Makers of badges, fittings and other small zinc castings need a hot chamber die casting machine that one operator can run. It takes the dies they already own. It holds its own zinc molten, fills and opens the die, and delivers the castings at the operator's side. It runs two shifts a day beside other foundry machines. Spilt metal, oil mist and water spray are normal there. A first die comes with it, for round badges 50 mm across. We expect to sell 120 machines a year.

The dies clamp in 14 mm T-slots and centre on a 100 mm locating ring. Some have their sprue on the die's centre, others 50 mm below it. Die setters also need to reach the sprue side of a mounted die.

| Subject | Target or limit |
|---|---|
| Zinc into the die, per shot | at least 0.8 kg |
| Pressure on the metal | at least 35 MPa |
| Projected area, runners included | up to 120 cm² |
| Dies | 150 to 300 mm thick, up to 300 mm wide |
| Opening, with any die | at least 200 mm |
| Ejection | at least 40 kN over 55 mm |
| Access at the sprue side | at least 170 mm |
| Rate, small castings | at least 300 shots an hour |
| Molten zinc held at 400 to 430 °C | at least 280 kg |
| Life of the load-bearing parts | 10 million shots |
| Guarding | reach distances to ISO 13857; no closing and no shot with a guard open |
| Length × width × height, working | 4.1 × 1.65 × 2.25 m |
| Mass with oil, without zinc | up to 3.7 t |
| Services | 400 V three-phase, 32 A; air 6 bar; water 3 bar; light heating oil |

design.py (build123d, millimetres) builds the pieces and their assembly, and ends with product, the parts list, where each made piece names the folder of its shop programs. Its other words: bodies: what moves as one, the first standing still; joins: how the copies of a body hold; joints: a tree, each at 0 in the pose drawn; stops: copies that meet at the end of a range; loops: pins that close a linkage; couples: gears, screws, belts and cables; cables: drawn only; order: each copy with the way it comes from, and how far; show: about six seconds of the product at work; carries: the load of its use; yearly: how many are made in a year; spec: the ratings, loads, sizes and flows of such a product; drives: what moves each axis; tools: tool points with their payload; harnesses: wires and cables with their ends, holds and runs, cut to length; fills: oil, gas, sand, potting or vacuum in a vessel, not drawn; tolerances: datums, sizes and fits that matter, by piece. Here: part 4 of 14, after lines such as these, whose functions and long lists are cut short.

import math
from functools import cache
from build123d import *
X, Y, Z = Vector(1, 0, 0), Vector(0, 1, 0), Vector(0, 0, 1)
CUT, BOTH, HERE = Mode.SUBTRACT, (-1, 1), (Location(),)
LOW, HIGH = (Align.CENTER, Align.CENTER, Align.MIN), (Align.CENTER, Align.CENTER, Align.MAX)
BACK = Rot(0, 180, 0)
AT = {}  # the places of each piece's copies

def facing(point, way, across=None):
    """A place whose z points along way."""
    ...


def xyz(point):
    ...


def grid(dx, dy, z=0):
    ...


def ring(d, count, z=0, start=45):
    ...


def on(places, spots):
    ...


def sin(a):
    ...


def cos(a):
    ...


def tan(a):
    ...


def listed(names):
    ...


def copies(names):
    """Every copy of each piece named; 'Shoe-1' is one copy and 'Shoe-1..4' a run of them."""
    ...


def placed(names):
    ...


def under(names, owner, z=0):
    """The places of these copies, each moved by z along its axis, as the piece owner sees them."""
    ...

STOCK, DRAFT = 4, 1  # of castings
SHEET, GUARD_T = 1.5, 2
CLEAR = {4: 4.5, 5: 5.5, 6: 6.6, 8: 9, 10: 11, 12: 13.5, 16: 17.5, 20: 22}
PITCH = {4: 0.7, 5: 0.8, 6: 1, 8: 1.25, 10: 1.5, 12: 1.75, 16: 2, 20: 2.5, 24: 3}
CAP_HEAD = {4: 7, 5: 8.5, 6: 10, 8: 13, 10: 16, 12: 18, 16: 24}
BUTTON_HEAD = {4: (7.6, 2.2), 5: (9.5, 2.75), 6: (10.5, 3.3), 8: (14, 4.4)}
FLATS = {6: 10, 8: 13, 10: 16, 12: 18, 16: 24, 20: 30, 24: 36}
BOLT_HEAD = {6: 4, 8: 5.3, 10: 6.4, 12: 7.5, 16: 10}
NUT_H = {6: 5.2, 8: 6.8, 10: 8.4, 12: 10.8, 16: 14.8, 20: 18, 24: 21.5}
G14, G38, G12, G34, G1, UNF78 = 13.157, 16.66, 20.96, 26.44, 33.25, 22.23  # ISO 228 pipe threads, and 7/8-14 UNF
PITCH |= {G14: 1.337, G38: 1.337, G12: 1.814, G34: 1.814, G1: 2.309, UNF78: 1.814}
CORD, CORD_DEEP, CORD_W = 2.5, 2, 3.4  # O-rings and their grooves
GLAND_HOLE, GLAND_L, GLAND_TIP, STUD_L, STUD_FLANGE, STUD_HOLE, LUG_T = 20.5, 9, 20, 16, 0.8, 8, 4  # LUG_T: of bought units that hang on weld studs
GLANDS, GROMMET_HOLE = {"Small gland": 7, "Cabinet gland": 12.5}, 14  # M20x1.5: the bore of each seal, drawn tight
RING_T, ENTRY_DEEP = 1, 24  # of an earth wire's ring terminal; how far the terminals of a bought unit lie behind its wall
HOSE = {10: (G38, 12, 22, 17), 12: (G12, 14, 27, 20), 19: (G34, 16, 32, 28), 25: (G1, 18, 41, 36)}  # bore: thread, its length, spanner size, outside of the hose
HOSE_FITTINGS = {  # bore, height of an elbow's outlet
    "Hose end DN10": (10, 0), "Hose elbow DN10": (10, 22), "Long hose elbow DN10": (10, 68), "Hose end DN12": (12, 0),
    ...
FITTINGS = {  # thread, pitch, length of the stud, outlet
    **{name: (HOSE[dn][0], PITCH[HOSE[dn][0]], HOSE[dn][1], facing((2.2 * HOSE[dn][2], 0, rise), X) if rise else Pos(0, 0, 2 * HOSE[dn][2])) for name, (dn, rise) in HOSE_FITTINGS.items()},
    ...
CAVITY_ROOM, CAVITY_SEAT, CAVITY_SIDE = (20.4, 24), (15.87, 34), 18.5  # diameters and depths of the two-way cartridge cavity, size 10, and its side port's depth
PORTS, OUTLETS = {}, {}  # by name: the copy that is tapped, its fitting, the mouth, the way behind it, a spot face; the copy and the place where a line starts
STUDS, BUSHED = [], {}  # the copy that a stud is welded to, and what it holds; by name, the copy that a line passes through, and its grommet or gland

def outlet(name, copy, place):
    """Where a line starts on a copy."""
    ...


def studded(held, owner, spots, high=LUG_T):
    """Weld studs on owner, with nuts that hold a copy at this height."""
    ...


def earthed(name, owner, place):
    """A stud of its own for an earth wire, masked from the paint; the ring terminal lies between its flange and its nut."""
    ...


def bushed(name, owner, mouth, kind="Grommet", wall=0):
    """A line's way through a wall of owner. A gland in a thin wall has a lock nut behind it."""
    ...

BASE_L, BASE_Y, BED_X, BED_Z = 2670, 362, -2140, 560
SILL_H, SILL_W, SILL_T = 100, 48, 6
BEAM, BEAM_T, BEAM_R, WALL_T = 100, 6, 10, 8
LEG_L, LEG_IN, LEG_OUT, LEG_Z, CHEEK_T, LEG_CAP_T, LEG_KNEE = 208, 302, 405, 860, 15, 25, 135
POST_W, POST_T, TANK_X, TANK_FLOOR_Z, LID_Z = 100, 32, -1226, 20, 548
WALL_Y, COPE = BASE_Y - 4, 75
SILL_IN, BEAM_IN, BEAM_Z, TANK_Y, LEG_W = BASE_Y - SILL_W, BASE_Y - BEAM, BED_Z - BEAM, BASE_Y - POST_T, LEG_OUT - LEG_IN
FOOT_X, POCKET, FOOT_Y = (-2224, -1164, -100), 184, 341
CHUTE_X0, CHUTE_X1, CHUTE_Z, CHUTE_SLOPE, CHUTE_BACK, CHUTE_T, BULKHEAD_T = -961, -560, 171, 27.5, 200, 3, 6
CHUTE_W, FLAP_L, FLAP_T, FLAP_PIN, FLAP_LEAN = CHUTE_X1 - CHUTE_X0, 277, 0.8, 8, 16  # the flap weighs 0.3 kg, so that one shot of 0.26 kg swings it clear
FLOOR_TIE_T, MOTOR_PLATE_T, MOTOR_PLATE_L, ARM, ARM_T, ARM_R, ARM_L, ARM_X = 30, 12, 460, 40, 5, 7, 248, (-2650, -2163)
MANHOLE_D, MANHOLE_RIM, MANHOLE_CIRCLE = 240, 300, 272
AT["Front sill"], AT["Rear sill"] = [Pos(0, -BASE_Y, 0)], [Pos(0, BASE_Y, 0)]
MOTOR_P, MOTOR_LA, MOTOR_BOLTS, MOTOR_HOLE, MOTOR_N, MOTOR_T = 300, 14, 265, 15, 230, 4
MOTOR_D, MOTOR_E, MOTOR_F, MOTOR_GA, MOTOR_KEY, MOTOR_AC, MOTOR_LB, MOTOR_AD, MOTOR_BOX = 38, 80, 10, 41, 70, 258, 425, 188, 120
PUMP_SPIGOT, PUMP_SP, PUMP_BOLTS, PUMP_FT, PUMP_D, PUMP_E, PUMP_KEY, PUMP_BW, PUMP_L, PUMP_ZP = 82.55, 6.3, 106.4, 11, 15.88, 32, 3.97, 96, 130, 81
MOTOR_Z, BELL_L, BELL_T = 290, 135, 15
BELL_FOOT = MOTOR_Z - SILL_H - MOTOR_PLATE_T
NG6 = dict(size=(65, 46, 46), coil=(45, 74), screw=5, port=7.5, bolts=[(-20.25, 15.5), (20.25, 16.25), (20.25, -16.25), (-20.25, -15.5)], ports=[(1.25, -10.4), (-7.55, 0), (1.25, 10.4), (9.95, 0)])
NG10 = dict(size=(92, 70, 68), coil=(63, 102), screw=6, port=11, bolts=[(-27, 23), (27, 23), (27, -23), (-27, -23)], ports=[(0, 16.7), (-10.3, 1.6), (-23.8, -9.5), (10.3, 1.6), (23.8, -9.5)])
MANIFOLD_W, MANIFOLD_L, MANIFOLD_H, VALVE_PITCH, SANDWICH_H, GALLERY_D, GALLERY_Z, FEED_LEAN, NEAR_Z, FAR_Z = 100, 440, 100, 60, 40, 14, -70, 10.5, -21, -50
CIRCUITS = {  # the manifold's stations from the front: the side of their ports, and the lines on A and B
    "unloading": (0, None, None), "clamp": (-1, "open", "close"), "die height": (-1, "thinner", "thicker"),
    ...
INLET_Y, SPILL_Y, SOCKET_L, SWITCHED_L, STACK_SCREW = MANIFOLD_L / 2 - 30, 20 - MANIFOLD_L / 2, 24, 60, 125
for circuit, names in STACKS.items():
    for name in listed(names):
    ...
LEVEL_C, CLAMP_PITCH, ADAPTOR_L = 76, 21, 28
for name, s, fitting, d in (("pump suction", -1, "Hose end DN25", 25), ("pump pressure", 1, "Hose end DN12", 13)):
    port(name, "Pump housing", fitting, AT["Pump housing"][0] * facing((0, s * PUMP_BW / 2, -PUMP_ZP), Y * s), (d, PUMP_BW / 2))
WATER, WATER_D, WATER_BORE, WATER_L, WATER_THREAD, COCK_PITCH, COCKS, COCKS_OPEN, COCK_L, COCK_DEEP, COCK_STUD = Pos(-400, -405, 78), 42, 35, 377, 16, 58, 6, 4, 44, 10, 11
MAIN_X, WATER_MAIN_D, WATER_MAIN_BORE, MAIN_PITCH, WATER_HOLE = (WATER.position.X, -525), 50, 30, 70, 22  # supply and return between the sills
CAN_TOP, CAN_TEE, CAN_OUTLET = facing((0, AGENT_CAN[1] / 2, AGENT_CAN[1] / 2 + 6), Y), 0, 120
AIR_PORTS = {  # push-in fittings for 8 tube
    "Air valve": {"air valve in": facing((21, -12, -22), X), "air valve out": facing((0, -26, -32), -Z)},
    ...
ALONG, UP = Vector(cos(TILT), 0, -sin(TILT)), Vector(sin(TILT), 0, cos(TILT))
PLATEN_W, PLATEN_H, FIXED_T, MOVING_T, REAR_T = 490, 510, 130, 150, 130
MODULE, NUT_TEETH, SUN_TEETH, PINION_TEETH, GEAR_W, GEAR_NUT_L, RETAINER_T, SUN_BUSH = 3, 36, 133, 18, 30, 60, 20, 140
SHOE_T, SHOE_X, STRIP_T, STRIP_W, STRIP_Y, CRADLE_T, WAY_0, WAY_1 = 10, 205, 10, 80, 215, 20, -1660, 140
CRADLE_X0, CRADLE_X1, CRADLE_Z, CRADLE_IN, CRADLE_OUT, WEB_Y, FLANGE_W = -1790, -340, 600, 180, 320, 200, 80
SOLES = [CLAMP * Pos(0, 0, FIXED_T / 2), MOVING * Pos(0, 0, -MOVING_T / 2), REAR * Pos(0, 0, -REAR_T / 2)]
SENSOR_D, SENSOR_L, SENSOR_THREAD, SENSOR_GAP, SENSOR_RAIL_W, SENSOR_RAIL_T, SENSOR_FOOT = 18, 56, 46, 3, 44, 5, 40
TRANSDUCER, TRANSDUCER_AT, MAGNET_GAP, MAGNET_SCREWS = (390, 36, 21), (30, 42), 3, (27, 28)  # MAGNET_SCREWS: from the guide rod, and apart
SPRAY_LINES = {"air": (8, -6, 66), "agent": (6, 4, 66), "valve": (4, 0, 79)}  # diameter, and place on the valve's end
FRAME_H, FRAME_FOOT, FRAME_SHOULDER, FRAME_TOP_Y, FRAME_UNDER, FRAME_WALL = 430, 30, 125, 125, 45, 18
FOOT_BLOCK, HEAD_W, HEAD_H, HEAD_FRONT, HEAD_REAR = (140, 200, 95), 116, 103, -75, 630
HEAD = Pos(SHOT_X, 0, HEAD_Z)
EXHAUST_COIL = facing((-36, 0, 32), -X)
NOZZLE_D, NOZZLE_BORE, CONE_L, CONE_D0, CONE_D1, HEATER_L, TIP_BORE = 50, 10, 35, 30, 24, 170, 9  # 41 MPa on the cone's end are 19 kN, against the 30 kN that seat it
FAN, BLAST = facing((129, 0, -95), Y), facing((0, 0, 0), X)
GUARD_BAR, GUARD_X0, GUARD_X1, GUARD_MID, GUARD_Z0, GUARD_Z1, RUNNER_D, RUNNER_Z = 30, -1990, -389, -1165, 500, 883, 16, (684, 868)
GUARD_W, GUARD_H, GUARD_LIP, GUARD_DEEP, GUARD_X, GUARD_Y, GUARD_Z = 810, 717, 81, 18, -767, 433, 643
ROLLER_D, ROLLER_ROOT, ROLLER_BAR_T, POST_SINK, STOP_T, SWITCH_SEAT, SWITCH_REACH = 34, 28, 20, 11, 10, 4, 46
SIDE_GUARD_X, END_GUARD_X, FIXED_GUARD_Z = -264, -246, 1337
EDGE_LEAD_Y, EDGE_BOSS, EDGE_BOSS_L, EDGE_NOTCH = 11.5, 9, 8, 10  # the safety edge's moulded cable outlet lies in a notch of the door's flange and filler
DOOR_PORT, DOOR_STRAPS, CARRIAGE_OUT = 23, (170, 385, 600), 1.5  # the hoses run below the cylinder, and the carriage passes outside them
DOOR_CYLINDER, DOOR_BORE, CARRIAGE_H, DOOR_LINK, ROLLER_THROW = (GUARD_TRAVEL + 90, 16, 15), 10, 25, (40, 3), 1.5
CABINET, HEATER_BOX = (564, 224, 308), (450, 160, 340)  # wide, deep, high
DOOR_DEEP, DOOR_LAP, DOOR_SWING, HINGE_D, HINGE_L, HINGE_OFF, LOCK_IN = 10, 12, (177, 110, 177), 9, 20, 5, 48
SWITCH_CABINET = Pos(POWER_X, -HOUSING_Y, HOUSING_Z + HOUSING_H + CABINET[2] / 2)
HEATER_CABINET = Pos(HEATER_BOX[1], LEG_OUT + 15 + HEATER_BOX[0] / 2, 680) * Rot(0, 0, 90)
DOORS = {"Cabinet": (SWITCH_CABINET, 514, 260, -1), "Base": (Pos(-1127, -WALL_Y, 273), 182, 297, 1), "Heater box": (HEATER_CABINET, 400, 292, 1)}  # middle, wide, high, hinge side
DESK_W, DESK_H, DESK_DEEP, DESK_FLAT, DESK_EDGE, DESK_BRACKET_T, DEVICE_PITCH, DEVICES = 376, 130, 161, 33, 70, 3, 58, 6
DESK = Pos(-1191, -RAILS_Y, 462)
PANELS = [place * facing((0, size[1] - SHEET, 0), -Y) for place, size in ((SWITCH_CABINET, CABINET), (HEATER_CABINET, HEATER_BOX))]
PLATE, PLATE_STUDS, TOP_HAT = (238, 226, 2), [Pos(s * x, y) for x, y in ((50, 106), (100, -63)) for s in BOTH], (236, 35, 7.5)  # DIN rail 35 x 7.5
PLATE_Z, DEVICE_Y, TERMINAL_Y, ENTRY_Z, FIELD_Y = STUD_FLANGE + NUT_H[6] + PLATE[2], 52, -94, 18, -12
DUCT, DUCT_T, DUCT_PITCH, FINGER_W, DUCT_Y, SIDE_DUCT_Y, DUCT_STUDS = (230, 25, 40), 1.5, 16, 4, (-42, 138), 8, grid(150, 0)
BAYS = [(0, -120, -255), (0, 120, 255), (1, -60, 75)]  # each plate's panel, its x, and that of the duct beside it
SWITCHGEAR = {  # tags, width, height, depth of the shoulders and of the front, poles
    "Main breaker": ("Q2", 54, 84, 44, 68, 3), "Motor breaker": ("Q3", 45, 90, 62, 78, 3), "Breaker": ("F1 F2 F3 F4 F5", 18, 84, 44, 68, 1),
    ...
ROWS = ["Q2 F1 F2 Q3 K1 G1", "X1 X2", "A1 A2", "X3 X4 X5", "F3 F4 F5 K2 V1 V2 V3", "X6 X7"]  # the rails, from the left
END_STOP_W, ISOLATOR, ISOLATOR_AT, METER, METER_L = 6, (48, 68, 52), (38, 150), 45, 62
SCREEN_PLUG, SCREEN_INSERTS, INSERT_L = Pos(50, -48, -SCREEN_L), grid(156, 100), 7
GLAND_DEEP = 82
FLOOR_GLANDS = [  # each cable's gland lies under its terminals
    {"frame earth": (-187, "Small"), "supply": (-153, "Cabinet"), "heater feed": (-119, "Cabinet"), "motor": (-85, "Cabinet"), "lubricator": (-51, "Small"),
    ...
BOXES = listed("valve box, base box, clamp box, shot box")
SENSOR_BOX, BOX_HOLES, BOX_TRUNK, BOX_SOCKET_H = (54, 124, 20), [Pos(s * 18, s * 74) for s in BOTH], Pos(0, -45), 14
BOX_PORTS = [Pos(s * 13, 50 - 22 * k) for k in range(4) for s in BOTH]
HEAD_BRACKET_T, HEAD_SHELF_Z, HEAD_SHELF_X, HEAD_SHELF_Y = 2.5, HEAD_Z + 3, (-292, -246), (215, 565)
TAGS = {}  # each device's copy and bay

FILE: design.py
for k, (rail, row) in enumerate(zip(AT["Top hat rail"], ROWS)):
    names = [next(name for name, (tags, *_) in SWITCHGEAR.items() if tag in tags.split()) for tag in row.split()]
    x = -sum(SWITCHGEAR[name][1] for name in names) / 2
    AT.setdefault("End stop", []).extend(on([rail], grid(END_STOP_W - 2 * x, 0, TOP_HAT[2])))
    for tag, name in zip(row.split(), names):
        AT.setdefault(name, []).append(rail * Pos(x + SWITCHGEAR[name][1] / 2, 0, TOP_HAT[2]))
        TAGS[tag], x = (copies(name)[-1], k // 2), x + SWITCHGEAR[name][1]
AT["Main switch"] = AT["Main switch knob"] = [PANELS[0] * facing((-CABINET[0] / 2, *ISOLATOR_AT), -X, Z)]
AT["Main switch screw"] = on(AT["Main switch"], grid(44, ISOLATOR[1] + 18, LUG_T))
AT["Main switch nut"] = on(AT["Main switch screw"], [BACK * Pos(0, 0, LUG_T + SHEET)])
AT["Heat controller"] = on([HEATER_CABINET * facing((115, -DOOR_DEEP, 30), -Y)], grid(64, 70))  # nozzle, gooseneck, melt, limit
AT["Touch screen"] = [HEATER_CABINET * facing((-38, -DOOR_DEEP, 30), -Y)]
AT["Screen screw"] = on(AT["Touch screen"], on(SCREEN_INSERTS, [BACK * Pos(0, 0, SHEET)]))
AT["Supply inlet"] = [facing((BED_X + POST_W / 2, BASE_Y, 330), Y, -X)]
AT["Sensor box"] = [Pos(-1835, -20, LID_Z), facing((CHUTE_X0 - BULKHEAD_T, -280, 290), -X), AT["Retainer plate"][0] * Pos(-180, 0, RETAINER_T)]
AT["Head cable bracket"] = [HEAD * facing((-HEAD_W / 2, 547, HEAD_H / 2), -X, -Z)]
AT["Sensor box"] += on(AT["Head cable bracket"], [Pos(0, 0, HEAD_BRACKET_T)])
AT["Sensor box screw"] = on(placed("Sensor box-3..4"), on(BOX_HOLES, [Pos(0, 0, LUG_T)]))

BACKS = ("Cabinet back", "Heater box back")
for k, (panel, _, _) in enumerate(BAYS, 1):
    studded(f"Mounting plate-{k}", BACKS[panel], on(PLATE_STUDS, [Pos(0, 0, -PLATE_Z)]), PLATE_Z)
    for duct in (f"Wiring duct-{k + 3}", f"Wiring duct-{k + 6}"):
        studded(duct, BACKS[panel], DUCT_STUDS, DUCT_T)
for k, owner in enumerate(("Tank lid", "Bulkhead"), 1):
    studded(f"Sensor box-{k}", owner, BOX_HOLES)
studded("Supply inlet", "Wall post-1", [Pos(s * 28, s * 62) for s in BOTH])
earthed("cabinet earth", "Cabinet front", SWITCH_CABINET * Pos(-200, 70, SHEET - CABINET[2] / 2) * Rot(0, 0, 90))
earthed("cabinet door earth", "Cabinet door", SWITCH_CABINET * facing((-215, SHEET - DOOR_DEEP, -40), Y, -Z))
earthed("heater box earth", "Heater box front", HEATER_CABINET * Pos(-185, 30, SHEET - HEATER_BOX[2] / 2) * Rot(0, 0, 90))
earthed("heater box door earth", "Heater box door", HEATER_CABINET * facing((10, SHEET - DOOR_DEEP, 112), Y))
earthed("base earth", "Tank end", facing((BED_X, -240, 400), -X, -Y))

bushed("base box", "Cabinet back", SWITCH_CABINET * facing((CABINET[0] / 2, 133, -63), X), "Cabinet gland", SHEET)
for panel, owner, size, glands in zip(PANELS, ("Cabinet front", "Heater box front"), (CABINET, HEATER_BOX), FLOOR_GLANDS):
    for name, (x, kind) in glands.items():
        bushed(name, owner, panel * facing((x, -size[2] / 2, GLAND_DEEP), -Y), f"{kind} gland", SHEET)
AT["Panel nut"] = on(AT["Alarm bell"], [BACK * Pos(0, 0, SHEET)]) + on(AT["Air inlet"], [BACK * Pos(0, 0, WALL_T)])
# The beams serve as ducts. Glands are tapped into their walls.
for name, x in (("feed exit", -355), ("signal exit", -325), ("shot exit", -295)):
    bushed(name, "Rear beam", facing((x, BASE_Y, 486), Y), "Cabinet gland")
bushed("valve exit", "Front beam", Pos(-1835, -300, BED_Z), "Cabinet gland")
for name, x, y in (
    ("lubricator entry", -1960, -342), ("oil entry", -1705, -342), ("coil entry", -1660, -342), ("air exit", -1358, -342), ("spray entry", -1338, -342),
    ("air entry", -1190, -330), ("spray exit", -1160, -310), ("coil exit", -1080, -320),
):
    bushed(name, "Front beam", facing((x, y, BEAM_Z), -Z))
bushed("oil exit", "Front beam", Pos(-1705, -328, BED_Z))
bushed("drop sensor entry", "Bulkhead", facing((CHUTE_X0 - BULKHEAD_T, -325, BEAM_Z - 13), -X))
bushed("desk exit", "Desk bracket", DESK * Pos(45, 7, DESK_H - SHEET), "Cabinet gland", DESK_BRACKET_T)
bushed("desk entry", "Front beam", Pos(DESK.position.X - 40, -330, BED_Z), "Cabinet gland")
for name, x in (("shut", 235), ("open", 273)):
    bushed(f"door {name} entry", "Rail panel-1", AT["Rail panel"][0] * Pos(x, 18, SHEET))
for copy in copies("Rail panel"):
    bushed(f"{copy} corner", copy, placed(copy)[0] * Pos(-367, 55, SHEET))
for k, (name, kind) in enumerate((("front tail", "Small gland"), ("back tail", "Cabinet gland"))):
    bushed(name, f"Tail guard-{k + 1}", AT["Tail guard"][k] * Pos(280, 40, GUARD_T / 2), kind, GUARD_T)
studded("Door valve", "Rail panel-1", grid(80, 0))

# ---- What the wiring is tied to
TRAY_Z, CABLE_TRAY_T, TRAY_PITCH, TRAY_CORNER, TRAY_ARM, TRAY_LEG, TRAY_EAR = 450, 4, 16, (-2232, -300), (-2520, -2410, -2300), (-220, -85, 50, 185), (-2320, 296)
TRAY_LANES = {"clamp box": -1, "supply": 0, "heater feed": 1, "heater signal": 2, "shot box": 3, "lubricator": 5, "frame earth": 6}  # outward from the corner
TIE_SLOT, SENSOR_LANE = (8, 3), 32
HOOP_D, HOOP_W, STAND_OFF = 6, 70, 24
TIE_RAIL_L, TIE_RAIL_H, TIE_RAIL_BAR, TIE_RAIL_T, TIE_RAIL_FOOT, TIE_RAIL_PITCH, TIE_RAIL_HOLES = 460, 36, 14, 3, 20, 190, (-222, 198)
BEAM_RAIL_X, BEAM_RAIL_Y, BEAM_RAIL_Z, BASE_RAIL = -1130, 338, BED_Z + STAND_OFF, Vector(-1090, 0, BEAM_Z - TIE_RAIL_H + TIE_RAIL_BAR / 2)
CHAIN, CHAIN_INSIDE, CHAIN_R, CHAIN_ENDS, CHAIN_BEND = (14, 8), (10, 5.6), 32, (-960, -520), -500
CHAIN_TONGUE, CHAIN_TIE, CHAIN_SCREW = (34, 1.2), 12, 28  # the bracket at each end, and how far along it the cable is tied and the screw sits
CHAIN_Y, CHAIN_Z = GUARD_Y - GUARD_T - TIE_RAIL_H + TIE_RAIL_BAR / 2, RUNNER_Z[0] + GUARD_BAR / 2 + TIE_RAIL_T + CHAIN[1] / 2
CHAIN_SEATS = [(x - CHAIN_SCREW, z - CHAIN[1] / 2) for x, z in zip(CHAIN_ENDS, (CHAIN_Z, CHAIN_Z + 2 * CHAIN_R))]  # of the screws at its fixed and its moving end


def to(**moves):
    """A corner that keeps what it doesn't name from the corner before."""
    return moves


def traced(start, *corners):
    """Corners as points."""
    points = [Vector(*xyz(start))]
    for corner in corners:
        points.append(Vector(*(dict(zip("xyz", points[-1])) | corner).values()) if isinstance(corner, dict) else Vector(*xyz(corner)))
    return points


HOOP_CORNERS = traced((-HOOP_W / 2, 0, 0), to(z=STAND_OFF), to(x=HOOP_W / 2), to(z=0))

RAILS, SEATS = {}, {}  # by name: a rail or hoop, and the copies that it is welded to; a slotted copy, its ties' seats, and how far apart a seat's two slots are

def railed(kind, name, owners, place):
    """A rail or a hoop that is welded to its owners; the first one carries it."""
    AT.setdefault(kind, []).append(place)
    RAILS[name] = (copies(kind)[-1], copies(owners))


def slotted(name, copy, apart, normal, along, *points):
    """Seats for cable ties on a face of a copy: each is a bridge between two slots."""
    SEATS[name] = (copies(copy)[0], [facing(point, normal, along) for point in points], apart)


for name, owners, place in (
    ("trunk", "Front beam", facing((-1770, -BEAM_RAIL_Y, BED_Z), Z, X)), ("base", "Cross beam-1", facing((BASE_RAIL.X, 0, BEAM_Z), -Z, Y)),
    *[(side, f"{side.title()} beam", facing((x, s * BEAM_RAIL_Y, BED_Z), Z, X)) for side, s, x in (("front", -1, -790), ("rear", 1, -840))],
    ("cradle", "Cradle foot", facing((-344, 0, CRADLE_Z + CRADLE_T), Z, Y)), ("leg", "Leg end plate-2", facing((0, 372, 620), X, Z)),
    ("furnace", "Furnace rear", facing((370, 296, 440), Y, X)), ("side guard", "Side guard-2", facing((-295, BASE_Y, 1095), Y, Z)),
):
    railed("Cable rail", name, owners, place)
for name, owner, place in (
    ("beam end", "Front beam", facing((-1345, -BEAM_RAIL_Y, BED_Z), Z, X)), ("beam side", "Front beam", facing((-1135, -262, 510), Y, Z)),
    *[(f"{side} across", f"{side.title()} beam", facing((BEAM_RAIL_X, s * 312, BED_Z), Z, Y * s)) for side, s in (("front", -1), ("rear", 1))],
    ("cradle foot", "Cradle foot-1", facing((-440, -280, CRADLE_Z + CRADLE_T), Z, Y)), ("leg face", "Leg face-2", facing((-110, LEG_OUT, 345), Y)),
    ("frame", "Injection frame", facing((0, 368, 975), X, Z)), *[(name, "Injection frame", facing((-LEG_L, y, 1075), -X, -Y)) for name, y in (("shoulder", 265), ("arch", 155))],
    ("furnace top", "Furnace rear", facing((200, 296, 820), Y, Z)), ("furnace end", "Burner end wall", facing((608, 245, 440), X, -Y)),
    ("guard foot", "Side guard-2", facing((-295, BASE_Y, 720), Y, Z)), ("retainer", "Retainer plate", AT["Retainer plate"][0] * Pos(150, 60, RETAINER_T)),
    ("platen", "Moving platen", SOLES[1] * facing((-PLATEN_W / 2, -40, -25), -X, Z)), ("heater box", "Heater box back", PANELS[1] * Pos(138, -100)),
    ("cabinet", "Cabinet front", SWITCH_CABINET * Pos(-222, 90, SHEET - CABINET[2] / 2) * Rot(0, 0, 90)),
    ("heater box door", "Heater box door", HEATER_CABINET * facing((125, SHEET - DOOR_DEEP, 112), Y)),
    *[(door.lower(), door, facing((-560, s * (GUARD_Y - GUARD_T), 957), Y * -s, Z)) for door, s in (("Front door", -1), ("Rear door", 1))],
):
    railed("Cable hoop", name, owner, place)

AT["Cable tray"] = [Pos(0, 0, TRAY_Z)]
for name, lane in TRAY_LANES.items():
    x, y, drop = TRAY_CORNER[0] + lane * TRAY_PITCH, TRAY_CORNER[1] - lane * TRAY_PITCH, placed(BUSHED[name][1])[0].position
    slotted(f"{name} arm", "Cable tray", TRAY_PITCH, Z, X, *[(at, y, TRAY_Z) for at in TRAY_ARM if at > drop.X + 50 + 6 * lane and lane >= 0])
    slotted(f"{name} leg", "Cable tray", TRAY_PITCH, Z, Y, *[(x, at, TRAY_Z) for at in TRAY_LEG if lane <= 3])
slotted("tray ear", "Cable tray", TRAY_PITCH, Z, X, (*TRAY_EAR, TRAY_Z))
for name, x in (("head", -276), ("spray head", -262)):
    slotted(name, "Head cable bracket", 14, Z, Y, *[(x, y, HEAD_SHELF_Z + HEAD_BRACKET_T) for y in (440, 340, 235)])
slotted("sensor rail", "Clamp sensor rail", 12, Y, ALONG, *[(AT["Clamp sensor rail"][0] * Pos(x, -SENSOR_LANE, SENSOR_RAIL_T)).position for x in (20, 140, 270)])
slotted("door hoses", "Rail panel-1", 8, -Y, X, *[(AT["Door cylinder"][0] * Pos(x + 2.5, -DOOR_PORT)).position for x in DOOR_STRAPS])
slotted("side guard", "Side guard-2", 12, -Y, Z, *[(GUARD_X1, BASE_Y - GUARD_T, z) for z in (930, 1160)])
slotted("nozzle guard", "Nozzle guard", 12, -X, Y, *[(END_GUARD_X - GUARD_T, y, FIXED_GUARD_Z - 22) for y in (250, 130, 10)])

# Each guard door's safety edge is fed through an energy chain. It lies on a rail that is welded flat on the lower guard rail, and ends on another inside the door.
AT["Door chain"] = [Pos(0, s * CHAIN_Y, 0) for s in BOTH]
AT["Chain screw"] = [Pos(x, s * CHAIN_Y, z + CHAIN_TONGUE[1]) for x, z in CHAIN_SEATS for s in BOTH]
for k, (side, s) in enumerate((("front", -1), ("rear", 1)), 1):
    for (x, z), hole, name, owner, turn in zip(CHAIN_SEATS, TIE_RAIL_HOLES, ("shelf", "bracket"), (f"Guard rail-{k}", f"{side.title()} door"), (s, -s)):
        railed("Cable rail", f"{side} chain {name}", owner, facing((x - hole, s * CHAIN_Y - turn * (TIE_RAIL_H - TIE_RAIL_BAR / 2), z - TIE_RAIL_T / 2), Y * turn))

for k, name in enumerate(BOXES, 1):
    outlet(name, f"Sensor box-{k}", BOX_TRUNK * Pos(0, 0, SENSOR_BOX[2] + BOX_SOCKET_H))
    for n, spot in enumerate(BOX_PORTS, 1):
        outlet(f"{name} {n}", f"Sensor box-{k}", spot * Pos(0, 0, SENSOR_BOX[2]))


def coil_plug(side, size, coil, **_):
    """The foot of a solenoid's plug."""
    return Pos(side * (size[0] / 2 + 0.36 * coil[1]), 0, (size[2] + coil[0]) / 2 - 6)


for circuit, copy in zip(CIRCUITS, copies("Unloading valve body, Valve body")):
    for name, side, s in (("a", 1, 1), ("link", 1, -1), ("b", -1, 1)):
        outlet(f"{circuit} coil {name}", copy, coil_plug(side, **NG6) * facing((s * 15, 0, 32), X * s))
for name, side, s in (("a", -1, -1), ("link", -1, 1), ("b", 1, -1)):
    outlet(f"shot coil {name}", "Shot valve body", coil_plug(side, **NG10) * facing((s * 15, 0, 32), X * s))
for name, copy in zip(listed("locked, open, ejector back, ejector out, thickest, thinnest, seated"), copies("Limit sensor")):
    outlet(f"{name} sensor", copy, BACK * Pos(0, 0, SENSOR_L))
for name, (_, y, z) in SPRAY_LINES.items():
    outlet(f"sprayer {name}", "Sprayer valve", facing((100, y, z), X))
for k, (side, s) in enumerate((("front", -1), ("rear", 1)), 1):
    outlet(f"{side} interlock", f"Door switch-{k}", facing((8, s * 40, 16), Y * s))
    outlet(f"{side} edge", f"Safety edge-{k}", facing((-EDGE_BOSS_L, EDGE_LEAD_Y, 0), -X))
    outlet(f"gooseneck heater {k}", f"Gooseneck heater-{k}", Pos(0, 0, 14))
outlet("transducer", "Stroke transducer", facing((15, TRANSDUCER[1] / 2 + 10, -TRANSDUCER[2] / 2), Y))
outlet("drop sensor", "Drop sensor-1", facing((-21, 0, 13), -X))
for name, copy, s in (("creep coil", "Creep valve", 1), ("guard coil", "Guard valve", 1), ("guard monitor", "Guard valve", -1)):
    outlet(name, copy, facing((s * (38 + SWITCHED_L), 0, SANDWICH_H / 2), X * s))
outlet("exhaust coil", "Exhaust valve", EXHAUST_COIL * Pos(0, 0, SWITCHED_L))
outlet("gooseneck probe", "Gooseneck probe", Pos(0, 0, 24))
outlet("door coils", "Door valve", facing((28, 36, 13), X))
for s, supply, end, x in zip(BOTH, ("on", "in"), ("open", "shut"), (DOOR_CYLINDER[0] - 20, 20)):
    outlet(f"door air {supply}", "Door valve", facing((s * 12, -30, 18), -Y))
    outlet(f"door valve {end}", "Door valve", facing((s * 12, s * 8, 34), Z))
    outlet(f"door cylinder {end}", "Door cylinder", facing((x, -DOOR_PORT, 4), X * s))
outlet("supply", "Supply inlet", facing((38 - ENTRY_DEEP, 20, 34), X))
outlet("motor", "Motor housing", facing((MOTOR_BOX / 2 - ENTRY_DEEP, 165, -138), X))
outlet("lubricator", "Lubricator head", facing((ENTRY_DEEP - 105, -40, 180), -X))
outlet("lubricator oil", "Lubricator head", Pos(98, -40, 170))
outlet("air valve coil", "Air valve", facing((-22, -26, 42), -X))
outlet("air inlet", "Air inlet", BACK * Pos(0, 0, 22))
outlet("agent", "Agent can", CAN_TOP * Pos(CAN_OUTLET, 0, 16))
for name, s in (("in", -1), ("on", 1)):
    outlet(f"can air {name}", "Agent can", CAN_TOP * facing((CAN_TEE + s * 18, 0, 22), X * s))
outlet("fast shot coil", "Fast shot valve", facing((-46, 0, 32), -X))
outlet("dump coil", "Dump valve", facing((44, 0, 29), X))
outlet("shot switch", "Shot switch", facing((-42, 0, 13), -X))
for name, z in (("nozzle heater", 34), ("nozzle probe", 48)):
    outlet(name, "Nozzle heater", facing((12, NOZZLE_D / 2 + 16, HEATER_L - z), X))
outlet("burner", "Burner body", FAN * Pos(-55, 0, 92))
outlet("melt probe", "Melt probe", facing((0, 18, 44), Y))
outlet("limit probe", "Limit probe", facing((-18 * cos(55), -18 * sin(55), 32), Vector(-cos(55), -sin(55), 0), Z))
outlet("bell", "Alarm bell", BACK * Pos(0, 0, GLAND_L))


# ---- Features that the pieces are built from
HOLES = []  # the hole table of what has been built: kind, diameter, pitch, depth, mouth


def block(x0, x1, y0, y1, z0, z1, mode=Mode.ADD):
    with Locations(((x0 + x1) / 2, (y0 + y1) / 2, (z0 + z1) / 2)):
        Box(abs(x1 - x0), abs(y1 - y0), abs(z1 - z0), mode=mode)


def boss(d, z0, z1, places=HERE, mode=Mode.ADD):
    """A round from z0 to z1 at each place."""
    with Locations(*on(places, [Pos(0, 0, (z0 + z1) / 2)])):
        Cylinder(d / 2, abs(z1 - z0), mode=mode)


def bore(d, z0, z1, places=HERE):
    boss(d, z0, z1, places, CUT)


def holes(name, owner, d, depth, above=0):
    """A hole in the piece owner under each copy of name."""
    bore(d, above, -depth, on([AT[owner][0].inverse()], AT[name]))


def drill(d, depth, mouths=HERE, kind="drill", pitch=0):
    """A hole down from each mouth."""
    HOLES.extend((kind, d, pitch, depth, mouth) for mouth in mouths)
    bore(d, -depth, 0, mouths)


def ream(d, depth, mouths=HERE):
    """An H7 hole."""
    drill(d, depth, mouths, "ream")


def tap(d, depth, mouths=HERE, pitch=None):
    drill(d, depth, mouths, "tap", pitch or PITCH[d])


def sink(d, high, floors):
    """A counterbore or spot face above each floor."""
    drill(d, high, on(floors, [Pos(0, 0, high)]), "sink")


def ports(owner):
    """The piece's tapped ports, with their spot faces, cartridge seats and the ways behind them."""
    for copy, fitting, mouth, way, spot in PORTS.values():
        if copy == f"{owner}-1":
            thread, pitch, long, _ = FITTINGS[fitting.split("-")[0]]
            mouths = [AT[owner][0].inverse() * mouth]
            if spot:
                sink(spot, 2 * STOCK, mouths)
            tap(thread, round(long + 3 * pitch + 0.4), mouths, pitch)
            if thread == UNF78:
                drill(*CAVITY_ROOM, mouths, "sink")
                ream(*CAVITY_SEAT, mouths)
            if way:
                drill(*way, mouths)


def line_holes(owner, wall, threaded=False):
    """The piece's holes for grommets and glands."""
    for copy, bush in BUSHED.values():
        if copy == f"{owner}-1" and "gland" in bush and threaded:
            tap(20, wall, under(bush, owner), 1.5)
        elif copy == f"{owner}-1":
            drill(GLAND_HOLE if "gland" in bush else GROMMET_HOLE, wall, under(bush, owner))


def cable_entry(name, owner, d):
    """A bought unit's own gland, and the way from it to the terminals."""
    floor = AT[owner][0].inverse() * OUTLETS[name][1]
    hexagon(d + 10, ENTRY_DEEP, ENTRY_DEEP + 14, floor)
    bore(d + 1, 0, ENTRY_DEEP + 14, [floor])


def tie_slots(owner, wall):
    """A slot at each side of every tie's seat on the piece."""
    long, wide = TIE_SLOT[0], max(TIE_SLOT[1], wall)
    for copy, seats, apart in SEATS.values():
        if seats and copy in copies(owner):
            with Locations(*on(on([placed(copy)[0].inverse()], seats), grid(0, apart, -wall / 2))):
                Box(long, wide, wall, mode=CUT)


def hexagon(flats, z0, z1, place=Location(), mode=Mode.ADD):
    with BuildSketch(Plane(place * Pos(0, 0, z0))) as sketch:
        RegularPolygon(flats / 2, 6, major_radius=False)
    extrude(sketch.sketch, z1 - z0, mode=mode)


def inside_corners(part):
    """The sharp edges at which two faces close a hollow angle."""
    sides = {}
    for face in part.faces():
        for edge in face.edges():
            sides.setdefault(edge, []).append(face.normal_at(edge @ 0.5))
    return [edge for edge, (a, *others) in sides.items() for b in others if a.get_angle(b) > 15 and part.solid().is_inside(edge @ 0.5 + (a - b).normalized() * 0.2)]


def outline(plane, corners):
    """A polygon; a corner's third number is its radius."""
    with BuildSketch(plane) as sketch:
        Polygon(*[c[:2] for c in corners], align=None)
        for c in corners:
            if len(c) > 2:
                fillet(sketch.vertices().sort_by_distance(c[:2])[0], c[2])
    return sketch.sketch


def prism(axis, start, end, corners, mode=Mode.ADD):
    """An outline run along an axis. Corners are (y, z) along X, (x, z) along Y and (x, y) along Z."""
    plane = Plane.YZ.offset(start) if axis is X else Plane.XZ.offset(-start) if axis is Y else Plane.XY.offset(start)
    extrude(outline(plane, corners), end - start, dir=axis, mode=mode)


def rect(u0, u1, v0, v1, radius=None):
    return [c + ((radius,) if radius else ()) for c in ((u0, v0), (u1, v0), (u1, v1), (u0, v1))]


def turned(corners, place=Location(), mode=Mode.ADD):
    """An outline of (radius, z) turned about z."""
    revolve(outline(Plane(place * Rot(90, 0, 0)), corners), Axis.Z.located(place), mode=mode)


def shaft(steps, z=0, edge=1, place=Location(), shoulder=0):
    """Steps of (diameter, length) from z upward. Both ends are chamfered by edge, and the larger steps by shoulder."""
    corners = [(0, z)]
    for k, (d, length) in enumerate(steps):
        start, end = [edge if n in (-1, len(steps)) else shoulder * (d - steps[n][0] > 5) for n in (k - 1, k + 1)]
        corners += [(d / 2 - start, z)] * bool(start) + [(d / 2, z + start), (d / 2, z + length - end)] + [(d / 2 - end, z + length)] * bool(end)
        z += length
    turned(corners + [(0, z)], place)


def stud(d, length, pitch=None):
    """The steps of a thread and its relief, tip first."""
    pitch = pitch or PITCH[d]
    return [(d, length - 2 * pitch), (round(d - 1.5 * pitch, 1), 2 * pitch)]


def groove(d0, d1, z, width, place=Location()):
    """A groove between two diameters, its middle at z."""
    turned(rect(d0 / 2, d1 / 2, z - width / 2, z + width / 2), place, CUT)


def ring_groove(size, z):
    """For the O-ring that seals a spigot in a bore of this size."""
    groove(size - 2 * CORD_DEEP, size, z, CORD_W)


def spanner_flats(across, z0, z1):
    for s in BOTH:
        block(s * across / 2, s * across, -across, across, z0, z1, CUT)


def slot(a, b, width, z0, z1, place=Location(), mode=Mode.ADD):
    """A bar with round ends about the points a and b."""
    with BuildSketch(Plane(place * Pos(0, 0, z0))) as sketch:
        SlotCenterPoint(((a[0] + b[0]) / 2, (a[1] + b[1]) / 2), b, width)
    extrude(sketch.sketch, z1 - z0, mode=mode)


def folded(path, t, radius=None):
    """The section of a bent sheet that lies left of the path."""
    radius, points = radius or t, [Vector(*p) for p in path]
    ways = [(b - a).normalized() for a, b in zip(points, points[1:])]
    near, far = [], []
    for p, a, b in zip(points, ways[:1] + ways, ways + ways[-1:]):
        q, turn = p + Z.cross(a + b) * (t / (1 + a.dot(b))), a.cross(b).Z
        near.append((p.X, p.Y) + ((radius + t * (turn > 0),) if abs(turn) > 1e-6 else ()))
        far.append((q.X, q.Y) + ((radius + t * (turn < 0),) if abs(turn) > 1e-6 else ()))
    return near + far[::-1]


def bent(d, wall, radius, points):
    """A tube, or with no wall a rod, bent through the points."""
    with BuildLine() as path:
        FilletPolyline(*points, radius=radius)
    with BuildSketch(Plane(points[0], z_dir=Vector(points[1]) - Vector(points[0]))) as section:
        Circle(d / 2)
        if wall:
            Circle(d / 2 - wall, mode=CUT)
    sweep(section.sketch, path.wire())


# ---- Standard parts


@cache
def make_cap_screw(d, length):
    with BuildPart() as screw:
        shaft([(d, length), (CAP_HEAD[d], d)], -length, d / 12)
        hexagon(0.8 * d, 0.45 * d, d, mode=CUT)
    return screw.part


@cache
def make_button_screw(d, length):
    across, high = BUTTON_HEAD[d]
    with BuildPart() as screw:
        turned([(0, -length), (d / 2, -length), (d / 2, 0), (across / 2, 0), (across / 2, 0.4 * high), (0.42 * d, high), (0, high)])
        hexagon(0.6 * d, 0.3 * high, high, mode=CUT)
    return screw.part


@cache
def make_sunk_screw(d, length):
    with BuildPart() as screw:
        turned([(0, -length), (d / 2, -length), (d / 2, -0.62 * d), (1.12 * d, 0), (0, 0)])
        hexagon(0.6 * d, -0.4 * d, 0, mode=CUT)
    return screw.part


@cache
def make_bolt(d, length):
    with BuildPart() as bolt:
        boss(d, -length, 0)
        hexagon(FLATS[d], 0, BOLT_HEAD[d])
    return bolt.part


@cache
def make_nut(d, thin=False):
    with BuildPart() as nut:
        hexagon(FLATS[d], 0, d / 2 if thin else NUT_H[d])
        bore(d, 0, NUT_H[d])
    return nut.part


def make_weld_stud():
    with BuildPart() as piece:
        shaft([(6, STUD_L)], 0, 0.5)
        boss(7.5, 0, STUD_FLANGE)
    return piece.part


def sleeve(outside, inside, length, edge=0):
    """A bush, spacer, washer or length of tube that stands on z = 0."""
    with BuildPart() as piece:
        Cylinder(outside / 2, length, align=LOW)
        bore(inside, 0, length)
        if edge:
            chamfer(piece.edges().filter_by(GeomType.CIRCLE), edge)
    return piece.part


def pin(steps, z=0, edge=1, shoulder=0):
    with BuildPart() as piece:
        shaft(steps, z, edge, shoulder=shoulder)
    return piece.part


def dial_gauge(d, deep, stem, thread=8):
    """Back entry G1/4; the hexagon seats on z = 0."""
    with BuildPart() as gauge:
        boss(G14, -thread, 0)
        hexagon(17, 0, stem)
        turned([(0, stem), (d / 2 - 2, stem, 3), (d / 2 - 2, stem + deep - 9), (d / 2, stem + deep - 9), (d / 2, stem + deep, 2), (0.43 * d, stem + deep), (0.43 * d, stem + deep - 4), (0, stem + deep - 4)])
    return gauge.part


def gauge_dial(d, deep, stem):
    top = stem + deep - 2
    with BuildPart() as dial:
        boss(0.86 * d, top - 2, top)
        with Locations((0, 0, top)), PolarLocations(0.35 * d, 11, -45, 270, endpoint=True):
            Box(0.08 * d, 0.012 * d, 0.6, mode=CUT)
        boss(0.1 * d, top, top + 1)
        slot((0.08 * d, 0.08 * d), (-0.2 * d, -0.2 * d), 0.025 * d, top, top + 1)
    return dial.part


def make_o_ring(inside):
    with BuildPart() as seal:
        Torus((inside + CORD) / 2, CORD / 2)
    return seal.part


def make_rod_seal(rod, w=5, high=7):
    """A U-cup in its free state: its heel on z = 0, its lips spread toward the oil."""
    m = (rod + w) / 2
    half = [(0.26, 1), (0.46, 1), (0.58, 0.82), (0.47, 0.4), (0.48, 0.06), (0.43, 0)]
    with BuildPart() as seal:
        turned([(m, 0.55 * high, 0.1 * w)] + [(m + s * u * w, v * high) for s in BOTH for u, v in half[::-s]])
    return seal.part


def make_wiper(rod, outside, high):
    """Its lip scrapes the rod at the top."""
    r = rod / 2
    with BuildPart() as wiper:
        turned([(r + 0.8, 0), (outside / 2, 0), (outside / 2, high), (r + 2.5, high), (r + 1.8, high - 1.5), (r + 0.7, high), (r - 0.4, high)])
    return wiper.part


def make_hose_fitting(name):
    """A port adaptor with the swivel nut and crimped ferrule of its hose."""
    (dn, rise), mouth = HOSE_FITTINGS[name], FITTINGS[name][3]
    thread, long, flats, hose = HOSE[dn]
    reach = mouth.position.X if rise else mouth.position.Z
    with BuildPart() as fitting:
        boss(thread, -long, 0)
        hexagon(flats, 0, 0.3 * flats)
        if rise:
            shaft([(0.95 * flats, rise + 0.5 * flats - 1)], 1, 2)
        boss(0.75 * flats, -reach, 0, [mouth])
        hexagon(flats, -1.55 * flats, -1.05 * flats, mouth)
        boss(hose + 4, -0.95 * flats, 0, [mouth])
        bore(0.85 * dn, -long, rise + dn / 2)
        bore(0.8 * dn, -reach, 0, [mouth])
    return fitting.part


def make_plug(name):  # DIN 908
    thread, _, long, _ = FITTINGS[name]
    with BuildPart() as plug:
        shaft([(thread, long), (round(thread + 4.8), 3)], -long, 0.5)
        hexagon(round(thread / 2.1), -3, 3, mode=CUT)
    return plug.part


def make_test_point():
    with BuildPart() as coupling:
        shaft([(G14, 10), (12, 12), (18, 14), (8, 10)], -10, 0.5)
        hexagon(19, 0, 8)
        bore(2, -10, 36)
    return coupling.part


def make_hose_tail():
    with BuildPart() as tail:
        shaft([(G14, 10), (9, 12), (10.5, 3), (9, 3), (10.5, 3), (9, 3), (10.5, 4)], -10, 0.8)
        hexagon(17, 0, 6)
        bore(7, -10, 28)
    return tail.part


def make_elbow_tail():
    mouth = FITTINGS["Elbow tail"][3]
    with BuildPart() as tail:
        shaft([(G14, 8), (16, 20)], -8, 1)
        shaft([(9, 14), (10.5, 3), (9, 3), (10.5, 3), (9, 3), (10.5, 4)], -30, 0.8, mouth)
        bore(8, -8, 17)
        bore(7, -30, 0, [mouth])
    return tail.part


def air_fittings(owner):
    for mouth in AIR_PORTS[owner].values():
        shaft([(14, 13), (12, 3)], 0, 0.5, mouth)
        hexagon(16, 0, 5, mouth)
        bore(6, -18, 16, [mouth])
        bore(8, 2, 16, [mouth])


def make_oil_elbow():
    mouth = FITTINGS["Oil elbow"][3]
    with BuildPart() as elbow:
        shaft([(8, 6), (11, 12)], -6, 0.5)
        hexagon(8, -16, 0, mouth)
        bore(3, -6, 9)
        bore(2.5, -16, 0, [mouth])
    return elbow.part


def make_grease_nipple():  # DIN 71412 A
    with BuildPart() as nipple:
        shaft([(8, 6), (4.5, 6), (6.5, 4)], -6)
        hexagon(9, 0, 3)
        bore(3, -6, 4)
    return nipple.part


def cartridge(steps=()):
    """A valve for the size 10 cavity, with these steps above its hexagon."""
    shaft([(CAVITY_SEAT[0], 9), (13, 12), (UNF78, 12), (24, 8), *steps], 1 - CAVITY_SEAT[1], 0.5)
    hexagon(25.4, 0, 7)


def make_hose_clamp(count):
    """On its weld plate; the hoses run along x."""
    with BuildPart() as clamp:
        Box(34, 28, 3, align=LOW)
        prism(X, -15, 15, rect(-13, 13, 1, CLAMP_PITCH * count + 7, 2))
        bore(HOSE[10][3], -15, 15, [facing((0, 0, CLAMP_PITCH * k + 16), X) for k in range(count)])
    return clamp.part


# ---- Base


def box_section(axis, start, end, size, wall, radius):
    prism(axis, start, end, rect(-size / 2, size / 2, -size / 2, size / 2, radius))
    prism(axis, start, end, rect(wall - size / 2, size / 2 - wall, wall - size / 2, size / 2 - wall, radius - wall), CUT)


def sill(name, inward):
    """Channel, open to the outside. The water mains pass through the rear one, and the supply through the front one."""
    with BuildPart() as channel:
        block(-BASE_L, -CHEEK_T, 0, inward * SILL_W, 0, SILL_H)
        block(-BASE_L, -CHEEK_T, 0, inward * (SILL_W - SILL_T), SILL_T, SILL_H - SILL_T, CUT)
        drill(CLEAR[16], SILL_T, [Pos(x, inward * (BASE_Y - FOOT_Y)) * BACK for x in FOOT_X])
        mains = [facing((x, inward * (SILL_W - SILL_T), SILL_H / 2), Y * -inward) for x in MAIN_X]
        drill(34 if inward > 0 else WATER_MAIN_D, SILL_T, mains[:1] if inward > 0 else mains)
    return channel.part


def make_front_sill():
    return sill("Front sill", 1)


def make_rear_sill():
    return sill("Rear sill", -1)


def make_pocket_rib():
    with BuildPart() as rib:
        block(-WALL_T / 2, WALL_T / 2, 0, SILL_W - SILL_T, 0, SILL_H - 2 * SILL_T)
    return rib.part


def make_floor_tie():
    with BuildPart() as tie:
        block(-LEG_L / 2, LEG_L / 2 - CHEEK_T, -SILL_IN, SILL_IN, 0, FLOOR_TIE_T)
        block(0, LEG_L / 2, -LEG_IN, LEG_IN, 0, FLOOR_TIE_T)
        tap(12, FLOOR_TIE_T, under("Rail spacer", "Floor tie"))
    return tie.part


def make_motor_plate():
    with BuildPart() as plate:
        Box(MOTOR_PLATE_L, 2 * BASE_Y - 20, MOTOR_PLATE_T, align=LOW)
        tap(12, MOTOR_PLATE_T, under("Bell foot bolt", "Motor plate", -BELL_T))
        tap(16, MOTOR_PLATE_T, on([Pos(35 - MOTOR_PLATE_L / 2, 0)], grid(0, 2 * SILL_IN - 50, MOTOR_PLATE_T)))  # lifting eyes
    return plate.part


def make_tank_floor():
    with BuildPart() as floor:
        block(BED_X + WALL_T, TANK_X - WALL_T, -SILL_IN, SILL_IN, 0, WALL_T)
    return floor.part


def make_tank_partition():
    half = [(SILL_IN, TANK_FLOOR_Z), (SILL_IN, SILL_H), (TANK_Y - WALL_T, SILL_H), (TANK_Y - WALL_T, BEAM_Z), (BEAM_IN, BEAM_Z, BEAM_R), (BEAM_IN, LID_Z - WALL_T)]
    with BuildPart() as plate:
        prism(X, 0, WALL_T, half + [(-c[0], *c[1:]) for c in half[::-1]])
    return plate.part


def make_tank_end():
    with BuildPart() as plate:
        add(make_tank_partition())
        drill(27, WALL_T, under("Large tank socket-2", "Tank end"))
        ports("Tank end")
    return plate.part


def make_tank_baffle():  # parts the return from the suction
    with BuildPart() as plate:
        block(-2, 2, -150, SILL_IN, 0, 320)
    return plate.part


def make_tank_front():
    with BuildPart() as wall:
        block(BED_X, TANK_X, 0, WALL_T, SILL_H, BEAM_Z)
        bore(8, 0, -POST_T - WALL_T, on([AT["Tank front"][0].inverse() * AT["Oil level gauge"][0]], grid(0, LEVEL_C)))
    return wall.part


def make_tank_rear():
    with BuildPart() as wall:
        block(BED_X, TANK_X, 0, WALL_T, SILL_H, BEAM_Z)
        holes("Manhole gasket", "Tank rear", MANHOLE_D, WALL_T)
        tap(8, WALL_T, under("Manhole bolt", "Tank rear", -2 - WALL_T))
        drill(25, WALL_T, under("Large tank socket-1, Tank socket", "Tank rear"))
    return wall.part


def make_tank_lid():
    with BuildPart() as lid:
        block(BED_X, TANK_X, -BEAM_IN, BEAM_IN, -WALL_T, 0)
        tap(48, WALL_T, under("Filler breather", "Tank lid"), 2)
        tap(12, WALL_T, under("Manifold screw", "Tank lid", 13 - MANIFOLD_H))
    return lid.part


def make_wall_post():
    with BuildPart() as post:
        block(-POST_W / 2, POST_W / 2, 0, POST_T, 0, BEAM_Z - SILL_H)
    return post.part


def make_gauge_post():
    with BuildPart() as post:
        add(make_wall_post())
        tap(10, POST_T, on(under("Oil level gauge", "Gauge post"), grid(0, LEVEL_C)))
    return post.part


def hose_holes(outlets):
    bore(WATER_HOLE, 0, WALL_T, [facing((x, 0, z), Y) for x, _, z in (OUTLETS[name][1].position for name in outlets)])


def make_front_wall():
    place, wide, high, _ = DOORS["Base"]
    with BuildPart() as wall:
        block(TANK_X, -LEG_L, 0, WALL_T, SILL_H, BEAM_Z)
        block(CHUTE_X0, CHUTE_X1, 0, WALL_T, CHUTE_Z, BEAM_Z, CUT)
        with Locations((place.position.X, 0, place.position.Z)):
            Box(wide - 2 * DOOR_LAP, 2 * WALL_T, high - 2 * DOOR_LAP, mode=CUT)
        hose_holes([f"cock outlet {k + 1}" for k in range(COCKS_OPEN)])
    return wall.part


def make_rear_wall():
    with BuildPart() as wall:
        block(TANK_X, -LEG_L, 0, WALL_T, SILL_H, BEAM_Z)
        tap(8, WALL_T, under("Cooler bolt, Filter bolt", "Rear wall", -5))
        hose_holes(["cooler water in", "cooler water out"])
        holes("Air inlet", "Rear wall", GLAND_HOLE, WALL_T)
    return wall.part

def make_bulkhead():
    with BuildPart() as plate:
        block(0, BULKHEAD_T, WALL_T - WALL_Y, WALL_Y - WALL_T, 0, BEAM_Z - SILL_H)
        holes("Chute flap rod", "Bulkhead", FLAP_PIN + 0.2, CHUTE_W)
        line_holes("Bulkhead", BULKHEAD_T)
    return plate.part


def make_chute():
    run = WALL_Y - WALL_T + CHUTE_BACK
    with BuildPart() as chute:
        prism(X, 0, CHUTE_W, folded([(run, BED_Z - CHUTE_Z), (run, run * tan(CHUTE_SLOPE)), (0, 0)], CHUTE_T))
    return chute.part


def beam_cope(side):
    """Room for the furnace at a beam's end"""
    return rect(-LEG_L - COPE - BED_X, BEAM - BED_X, *sorted((-side * BEAM, side * (LEG_IN - BASE_Y + BEAM / 2))), 10)


def bed_beam(name, side):
    box_section(X, 0, -LEG_L - BED_X, BEAM, BEAM_T, BEAM_R)
    prism(Z, -BEAM / 2, BEAM / 2, beam_cope(side), CUT)
    tap(8, BEAM_T, under("Guard post screw", name, POST_SINK - GUARD_BAR)[side > 0 :: 2])
    line_holes(name, BEAM_T, threaded=True)


def make_front_beam():
    with BuildPart() as beam:
        bed_beam("Front beam", -1)
        tap(8, BEAM_T, under("Desk bolt", "Front beam", -DESK_BRACKET_T))
        tap(4, BEAM_T, under("Drop sensor screw-1..2", "Front beam", -4))
    return beam.part


def make_rear_beam():
    with BuildPart() as beam:
        bed_beam("Rear beam", 1)
    return beam.part


def make_cross_beam():
    with BuildPart() as beam:
        box_section(Y, -BEAM_IN, BEAM_IN, BEAM, BEAM_T, BEAM_R)
    return beam.part


def leg_skin():
    """The section of a leg's face, which tucks in to the sill."""
    return folded([(-LEG_W, LEG_Z), (-LEG_W, LEG_KNEE), (LEG_IN - BASE_Y, SILL_H)], WALL_T, 10)


def make_leg_face():
    with BuildPart() as face:
        prism(X, -LEG_L / 2, LEG_L / 2, leg_skin())
    return face.part


def make_leg_cheek():
    with BuildPart() as cheek:
        prism(X, -CHEEK_T / 2, CHEEK_T / 2, leg_skin()[2:] + [(0, LEG_Z), (0, SILL_H)])
    return cheek.part


def make_leg_end_plate():
    with BuildPart() as plate:
        prism(X, -CHEEK_T / 2, CHEEK_T / 2, leg_skin()[2:] + [(0, LEG_Z), (0, 0), (LEG_IN - BASE_Y, 0)])
    return plate.part


def make_leg_back():
    with BuildPart() as back:
        block(CHEEK_T - LEG_L / 2, LEG_L / 2 - CHEEK_T, -WALL_T, 0, SILL_H, LEG_Z)
    return back.part


def make_leg_cap():
    with BuildPart() as cap:
        block(CHEEK_T - LEG_L / 2, LEG_L / 2 - CHEEK_T, WALL_T - LEG_W, -WALL_T, -LEG_CAP_T, 0)
        tap(16, LEG_CAP_T, under("Frame bolt-1..3", "Leg cap", -FRAME_FOOT))
        ream(12, 19, under("Frame dowel-1", "Leg cap", 18))
    return cap.part


def make_leg_gusset():
    with BuildPart() as gusset:
        prism(Y, -6, 6, [(0, 0), (0, 250), (-20, 250), (-150, 15), (-150, 0)])
    return gusset.part


def make_housing_arm():
    with BuildPart() as arm:
        box_section(Y, -ARM_L, 0, ARM, ARM_T, ARM_R)
        tap(6, ARM_T, under("Housing screw-1..2", "Housing arm", -SHEET))
    return arm.part


def flap(wide, long, rod, t=SHEET):
    """Hangs from a curl round its rod, which lies along x."""
    r = rod / 2 + 0.2
    with BuildPart() as leaf:
        Cylinder(r + t, wide, rotation=(0, 90, 0))
        Cylinder(r, wide, rotation=(0, 90, 0), mode=CUT)
        block(-wide / 2, wide / 2, 0, 2 * r, -2 * r, 0, CUT)
        block(-wide / 2, wide / 2, r, r + t, -long, 0)
    return leaf.part


def make_chute_flap():
    with BuildPart() as leaf:
        add(flap(CHUTE_W - 1, FLAP_L, FLAP_PIN, FLAP_T))
        holes("Flap screw", "Chute flap", CLEAR[4], FLAP_T)
    return leaf.part


def make_flap_strip():  # stiffens the flap
    with BuildPart() as strip:
        Box(CHUTE_W - 40, 10, 6, align=LOW)
        tap(4, 6, under("Flap screw", "Flap strip", -FLAP_T))
    return strip.part


def make_chute_flap_rod():
    return pin([(FLAP_PIN, CHUTE_W + 2 * BULKHEAD_T + 8)], -CHUTE_W / 2 - BULKHEAD_T - 4, 0.5)


def make_drop_sensor():
    with BuildPart() as sensor:
        block(-35, 35, -7, 7, 0, 4)
        prism(Z, 0, 22, rect(-21, 21, -7, 7, 2))
        holes("Drop sensor screw", "Drop sensor", CLEAR[4], 4)
    return sensor.part


def make_manhole_gasket():
    with BuildPart() as gasket:
        add(sleeve(MANHOLE_RIM, MANHOLE_D, 2))
        bore(CLEAR[8], 0, 2, ring(MANHOLE_CIRCLE, 8))
    return gasket.part


def make_manhole_cover():
    with BuildPart() as cover:
        boss(MANHOLE_RIM, 0, WALL_T)
        bore(CLEAR[8], 0, WALL_T, ring(MANHOLE_CIRCLE, 8))
    return cover.part


# ---- Power unit


def make_motor_housing():
    front, back = -0.19 * MOTOR_AC - MOTOR_LA, 0.4 * MOTOR_AC - MOTOR_LB
    with BuildPart() as housing:
        boss(MOTOR_AC, -MOTOR_LB, back)  # fan cowl
        fillet(housing.edges().group_by(Axis.Z)[0], MOTOR_AC * 0.05)
        bore(MOTOR_AC * 0.94, 3 - MOTOR_LB, 0)
        with BuildSketch(Plane.XY.offset(-MOTOR_LB)):
            for k in (0.36, 0.3, 0.24, 0.18, 0.12):
                Circle(MOTOR_AC * (k + 0.018))
                Circle(MOTOR_AC * (k - 0.018), mode=CUT)
            with PolarLocations(0, 3):
                Rectangle(MOTOR_AC, MOTOR_AC * 0.04, mode=CUT)
        extrude(amount=4, mode=CUT)  # air grille
        with BuildSketch(Plane.XY.offset(front)):
            Circle(MOTOR_AC * 0.44)
            with PolarLocations(MOTOR_AC * 0.45, 36):
                Rectangle(MOTOR_AC * 0.1, MOTOR_AC * 0.018)
        extrude(amount=back - front)
        boss(MOTOR_AC * 0.96, front - MOTOR_AC * 0.12, front)
        boss(MOTOR_N, front, MOTOR_T)
        boss(MOTOR_P, -MOTOR_LA, 0)
        bore(MOTOR_HOLE, -MOTOR_LA, 0, ring(MOTOR_BOLTS, 4))
        block(-MOTOR_BOX / 2, MOTOR_BOX / 2, 0.35 * MOTOR_AC, MOTOR_AD, front - 15 - MOTOR_BOX, front - 15)  # terminal box
        cable_entry("motor", "Motor housing", 11)
        bore(MOTOR_D + 0.2, back, MOTOR_T)
    return housing.part


def make_motor_shaft():
    with BuildPart() as rotor:
        shaft([(MOTOR_D, MOTOR_E + MOTOR_LB - 26)], 26 - MOTOR_LB, 2)
        block(-MOTOR_F / 2, MOTOR_F / 2, 0, MOTOR_GA - MOTOR_D / 2, (MOTOR_E - MOTOR_KEY) / 2, (MOTOR_E + MOTOR_KEY) / 2)  # key
        with Locations((0, 0, 0.2 * MOTOR_AC - MOTOR_LB)):
            Cylinder(MOTOR_AC * 0.1, MOTOR_AC * 0.16)
            with PolarLocations(MOTOR_AC * 0.22, 7):
                Box(MOTOR_AC * 0.28, 3, MOTOR_AC * 0.16)  # fan
    return rotor.part


def make_bell_housing():
    with BuildPart() as bell:
        turned([(0, 0), (MOTOR_P / 2, 0), (MOTOR_P / 2, 20), (122, 20), (75, BELL_L), (0, BELL_L)])
        block(-180, 180, -BELL_FOOT, BELL_T - BELL_FOOT, 25, BELL_L)
        for s in BOTH:
            block(s * 45, s * 60, -BELL_FOOT, 0, 25, BELL_L)
        turned([(0, 0), (MOTOR_N / 2, 0), (MOTOR_N / 2, 8), (68, BELL_L - BELL_T), (PUMP_SPIGOT / 2, BELL_L - BELL_T), (PUMP_SPIGOT / 2, BELL_L), (0, BELL_L)], mode=CUT)
        holes("Motor bolt", "Bell housing", 12, MOTOR_LA + 20)
        holes("Pump bolt", "Bell housing", 10, PUMP_FT + BELL_T)
        holes("Bell foot bolt", "Bell housing", CLEAR[12], BELL_T)
        holes("Coupling screw", "Bell housing", 11, 0, MOTOR_P / 2)  # for the hexagon key
    return bell.part
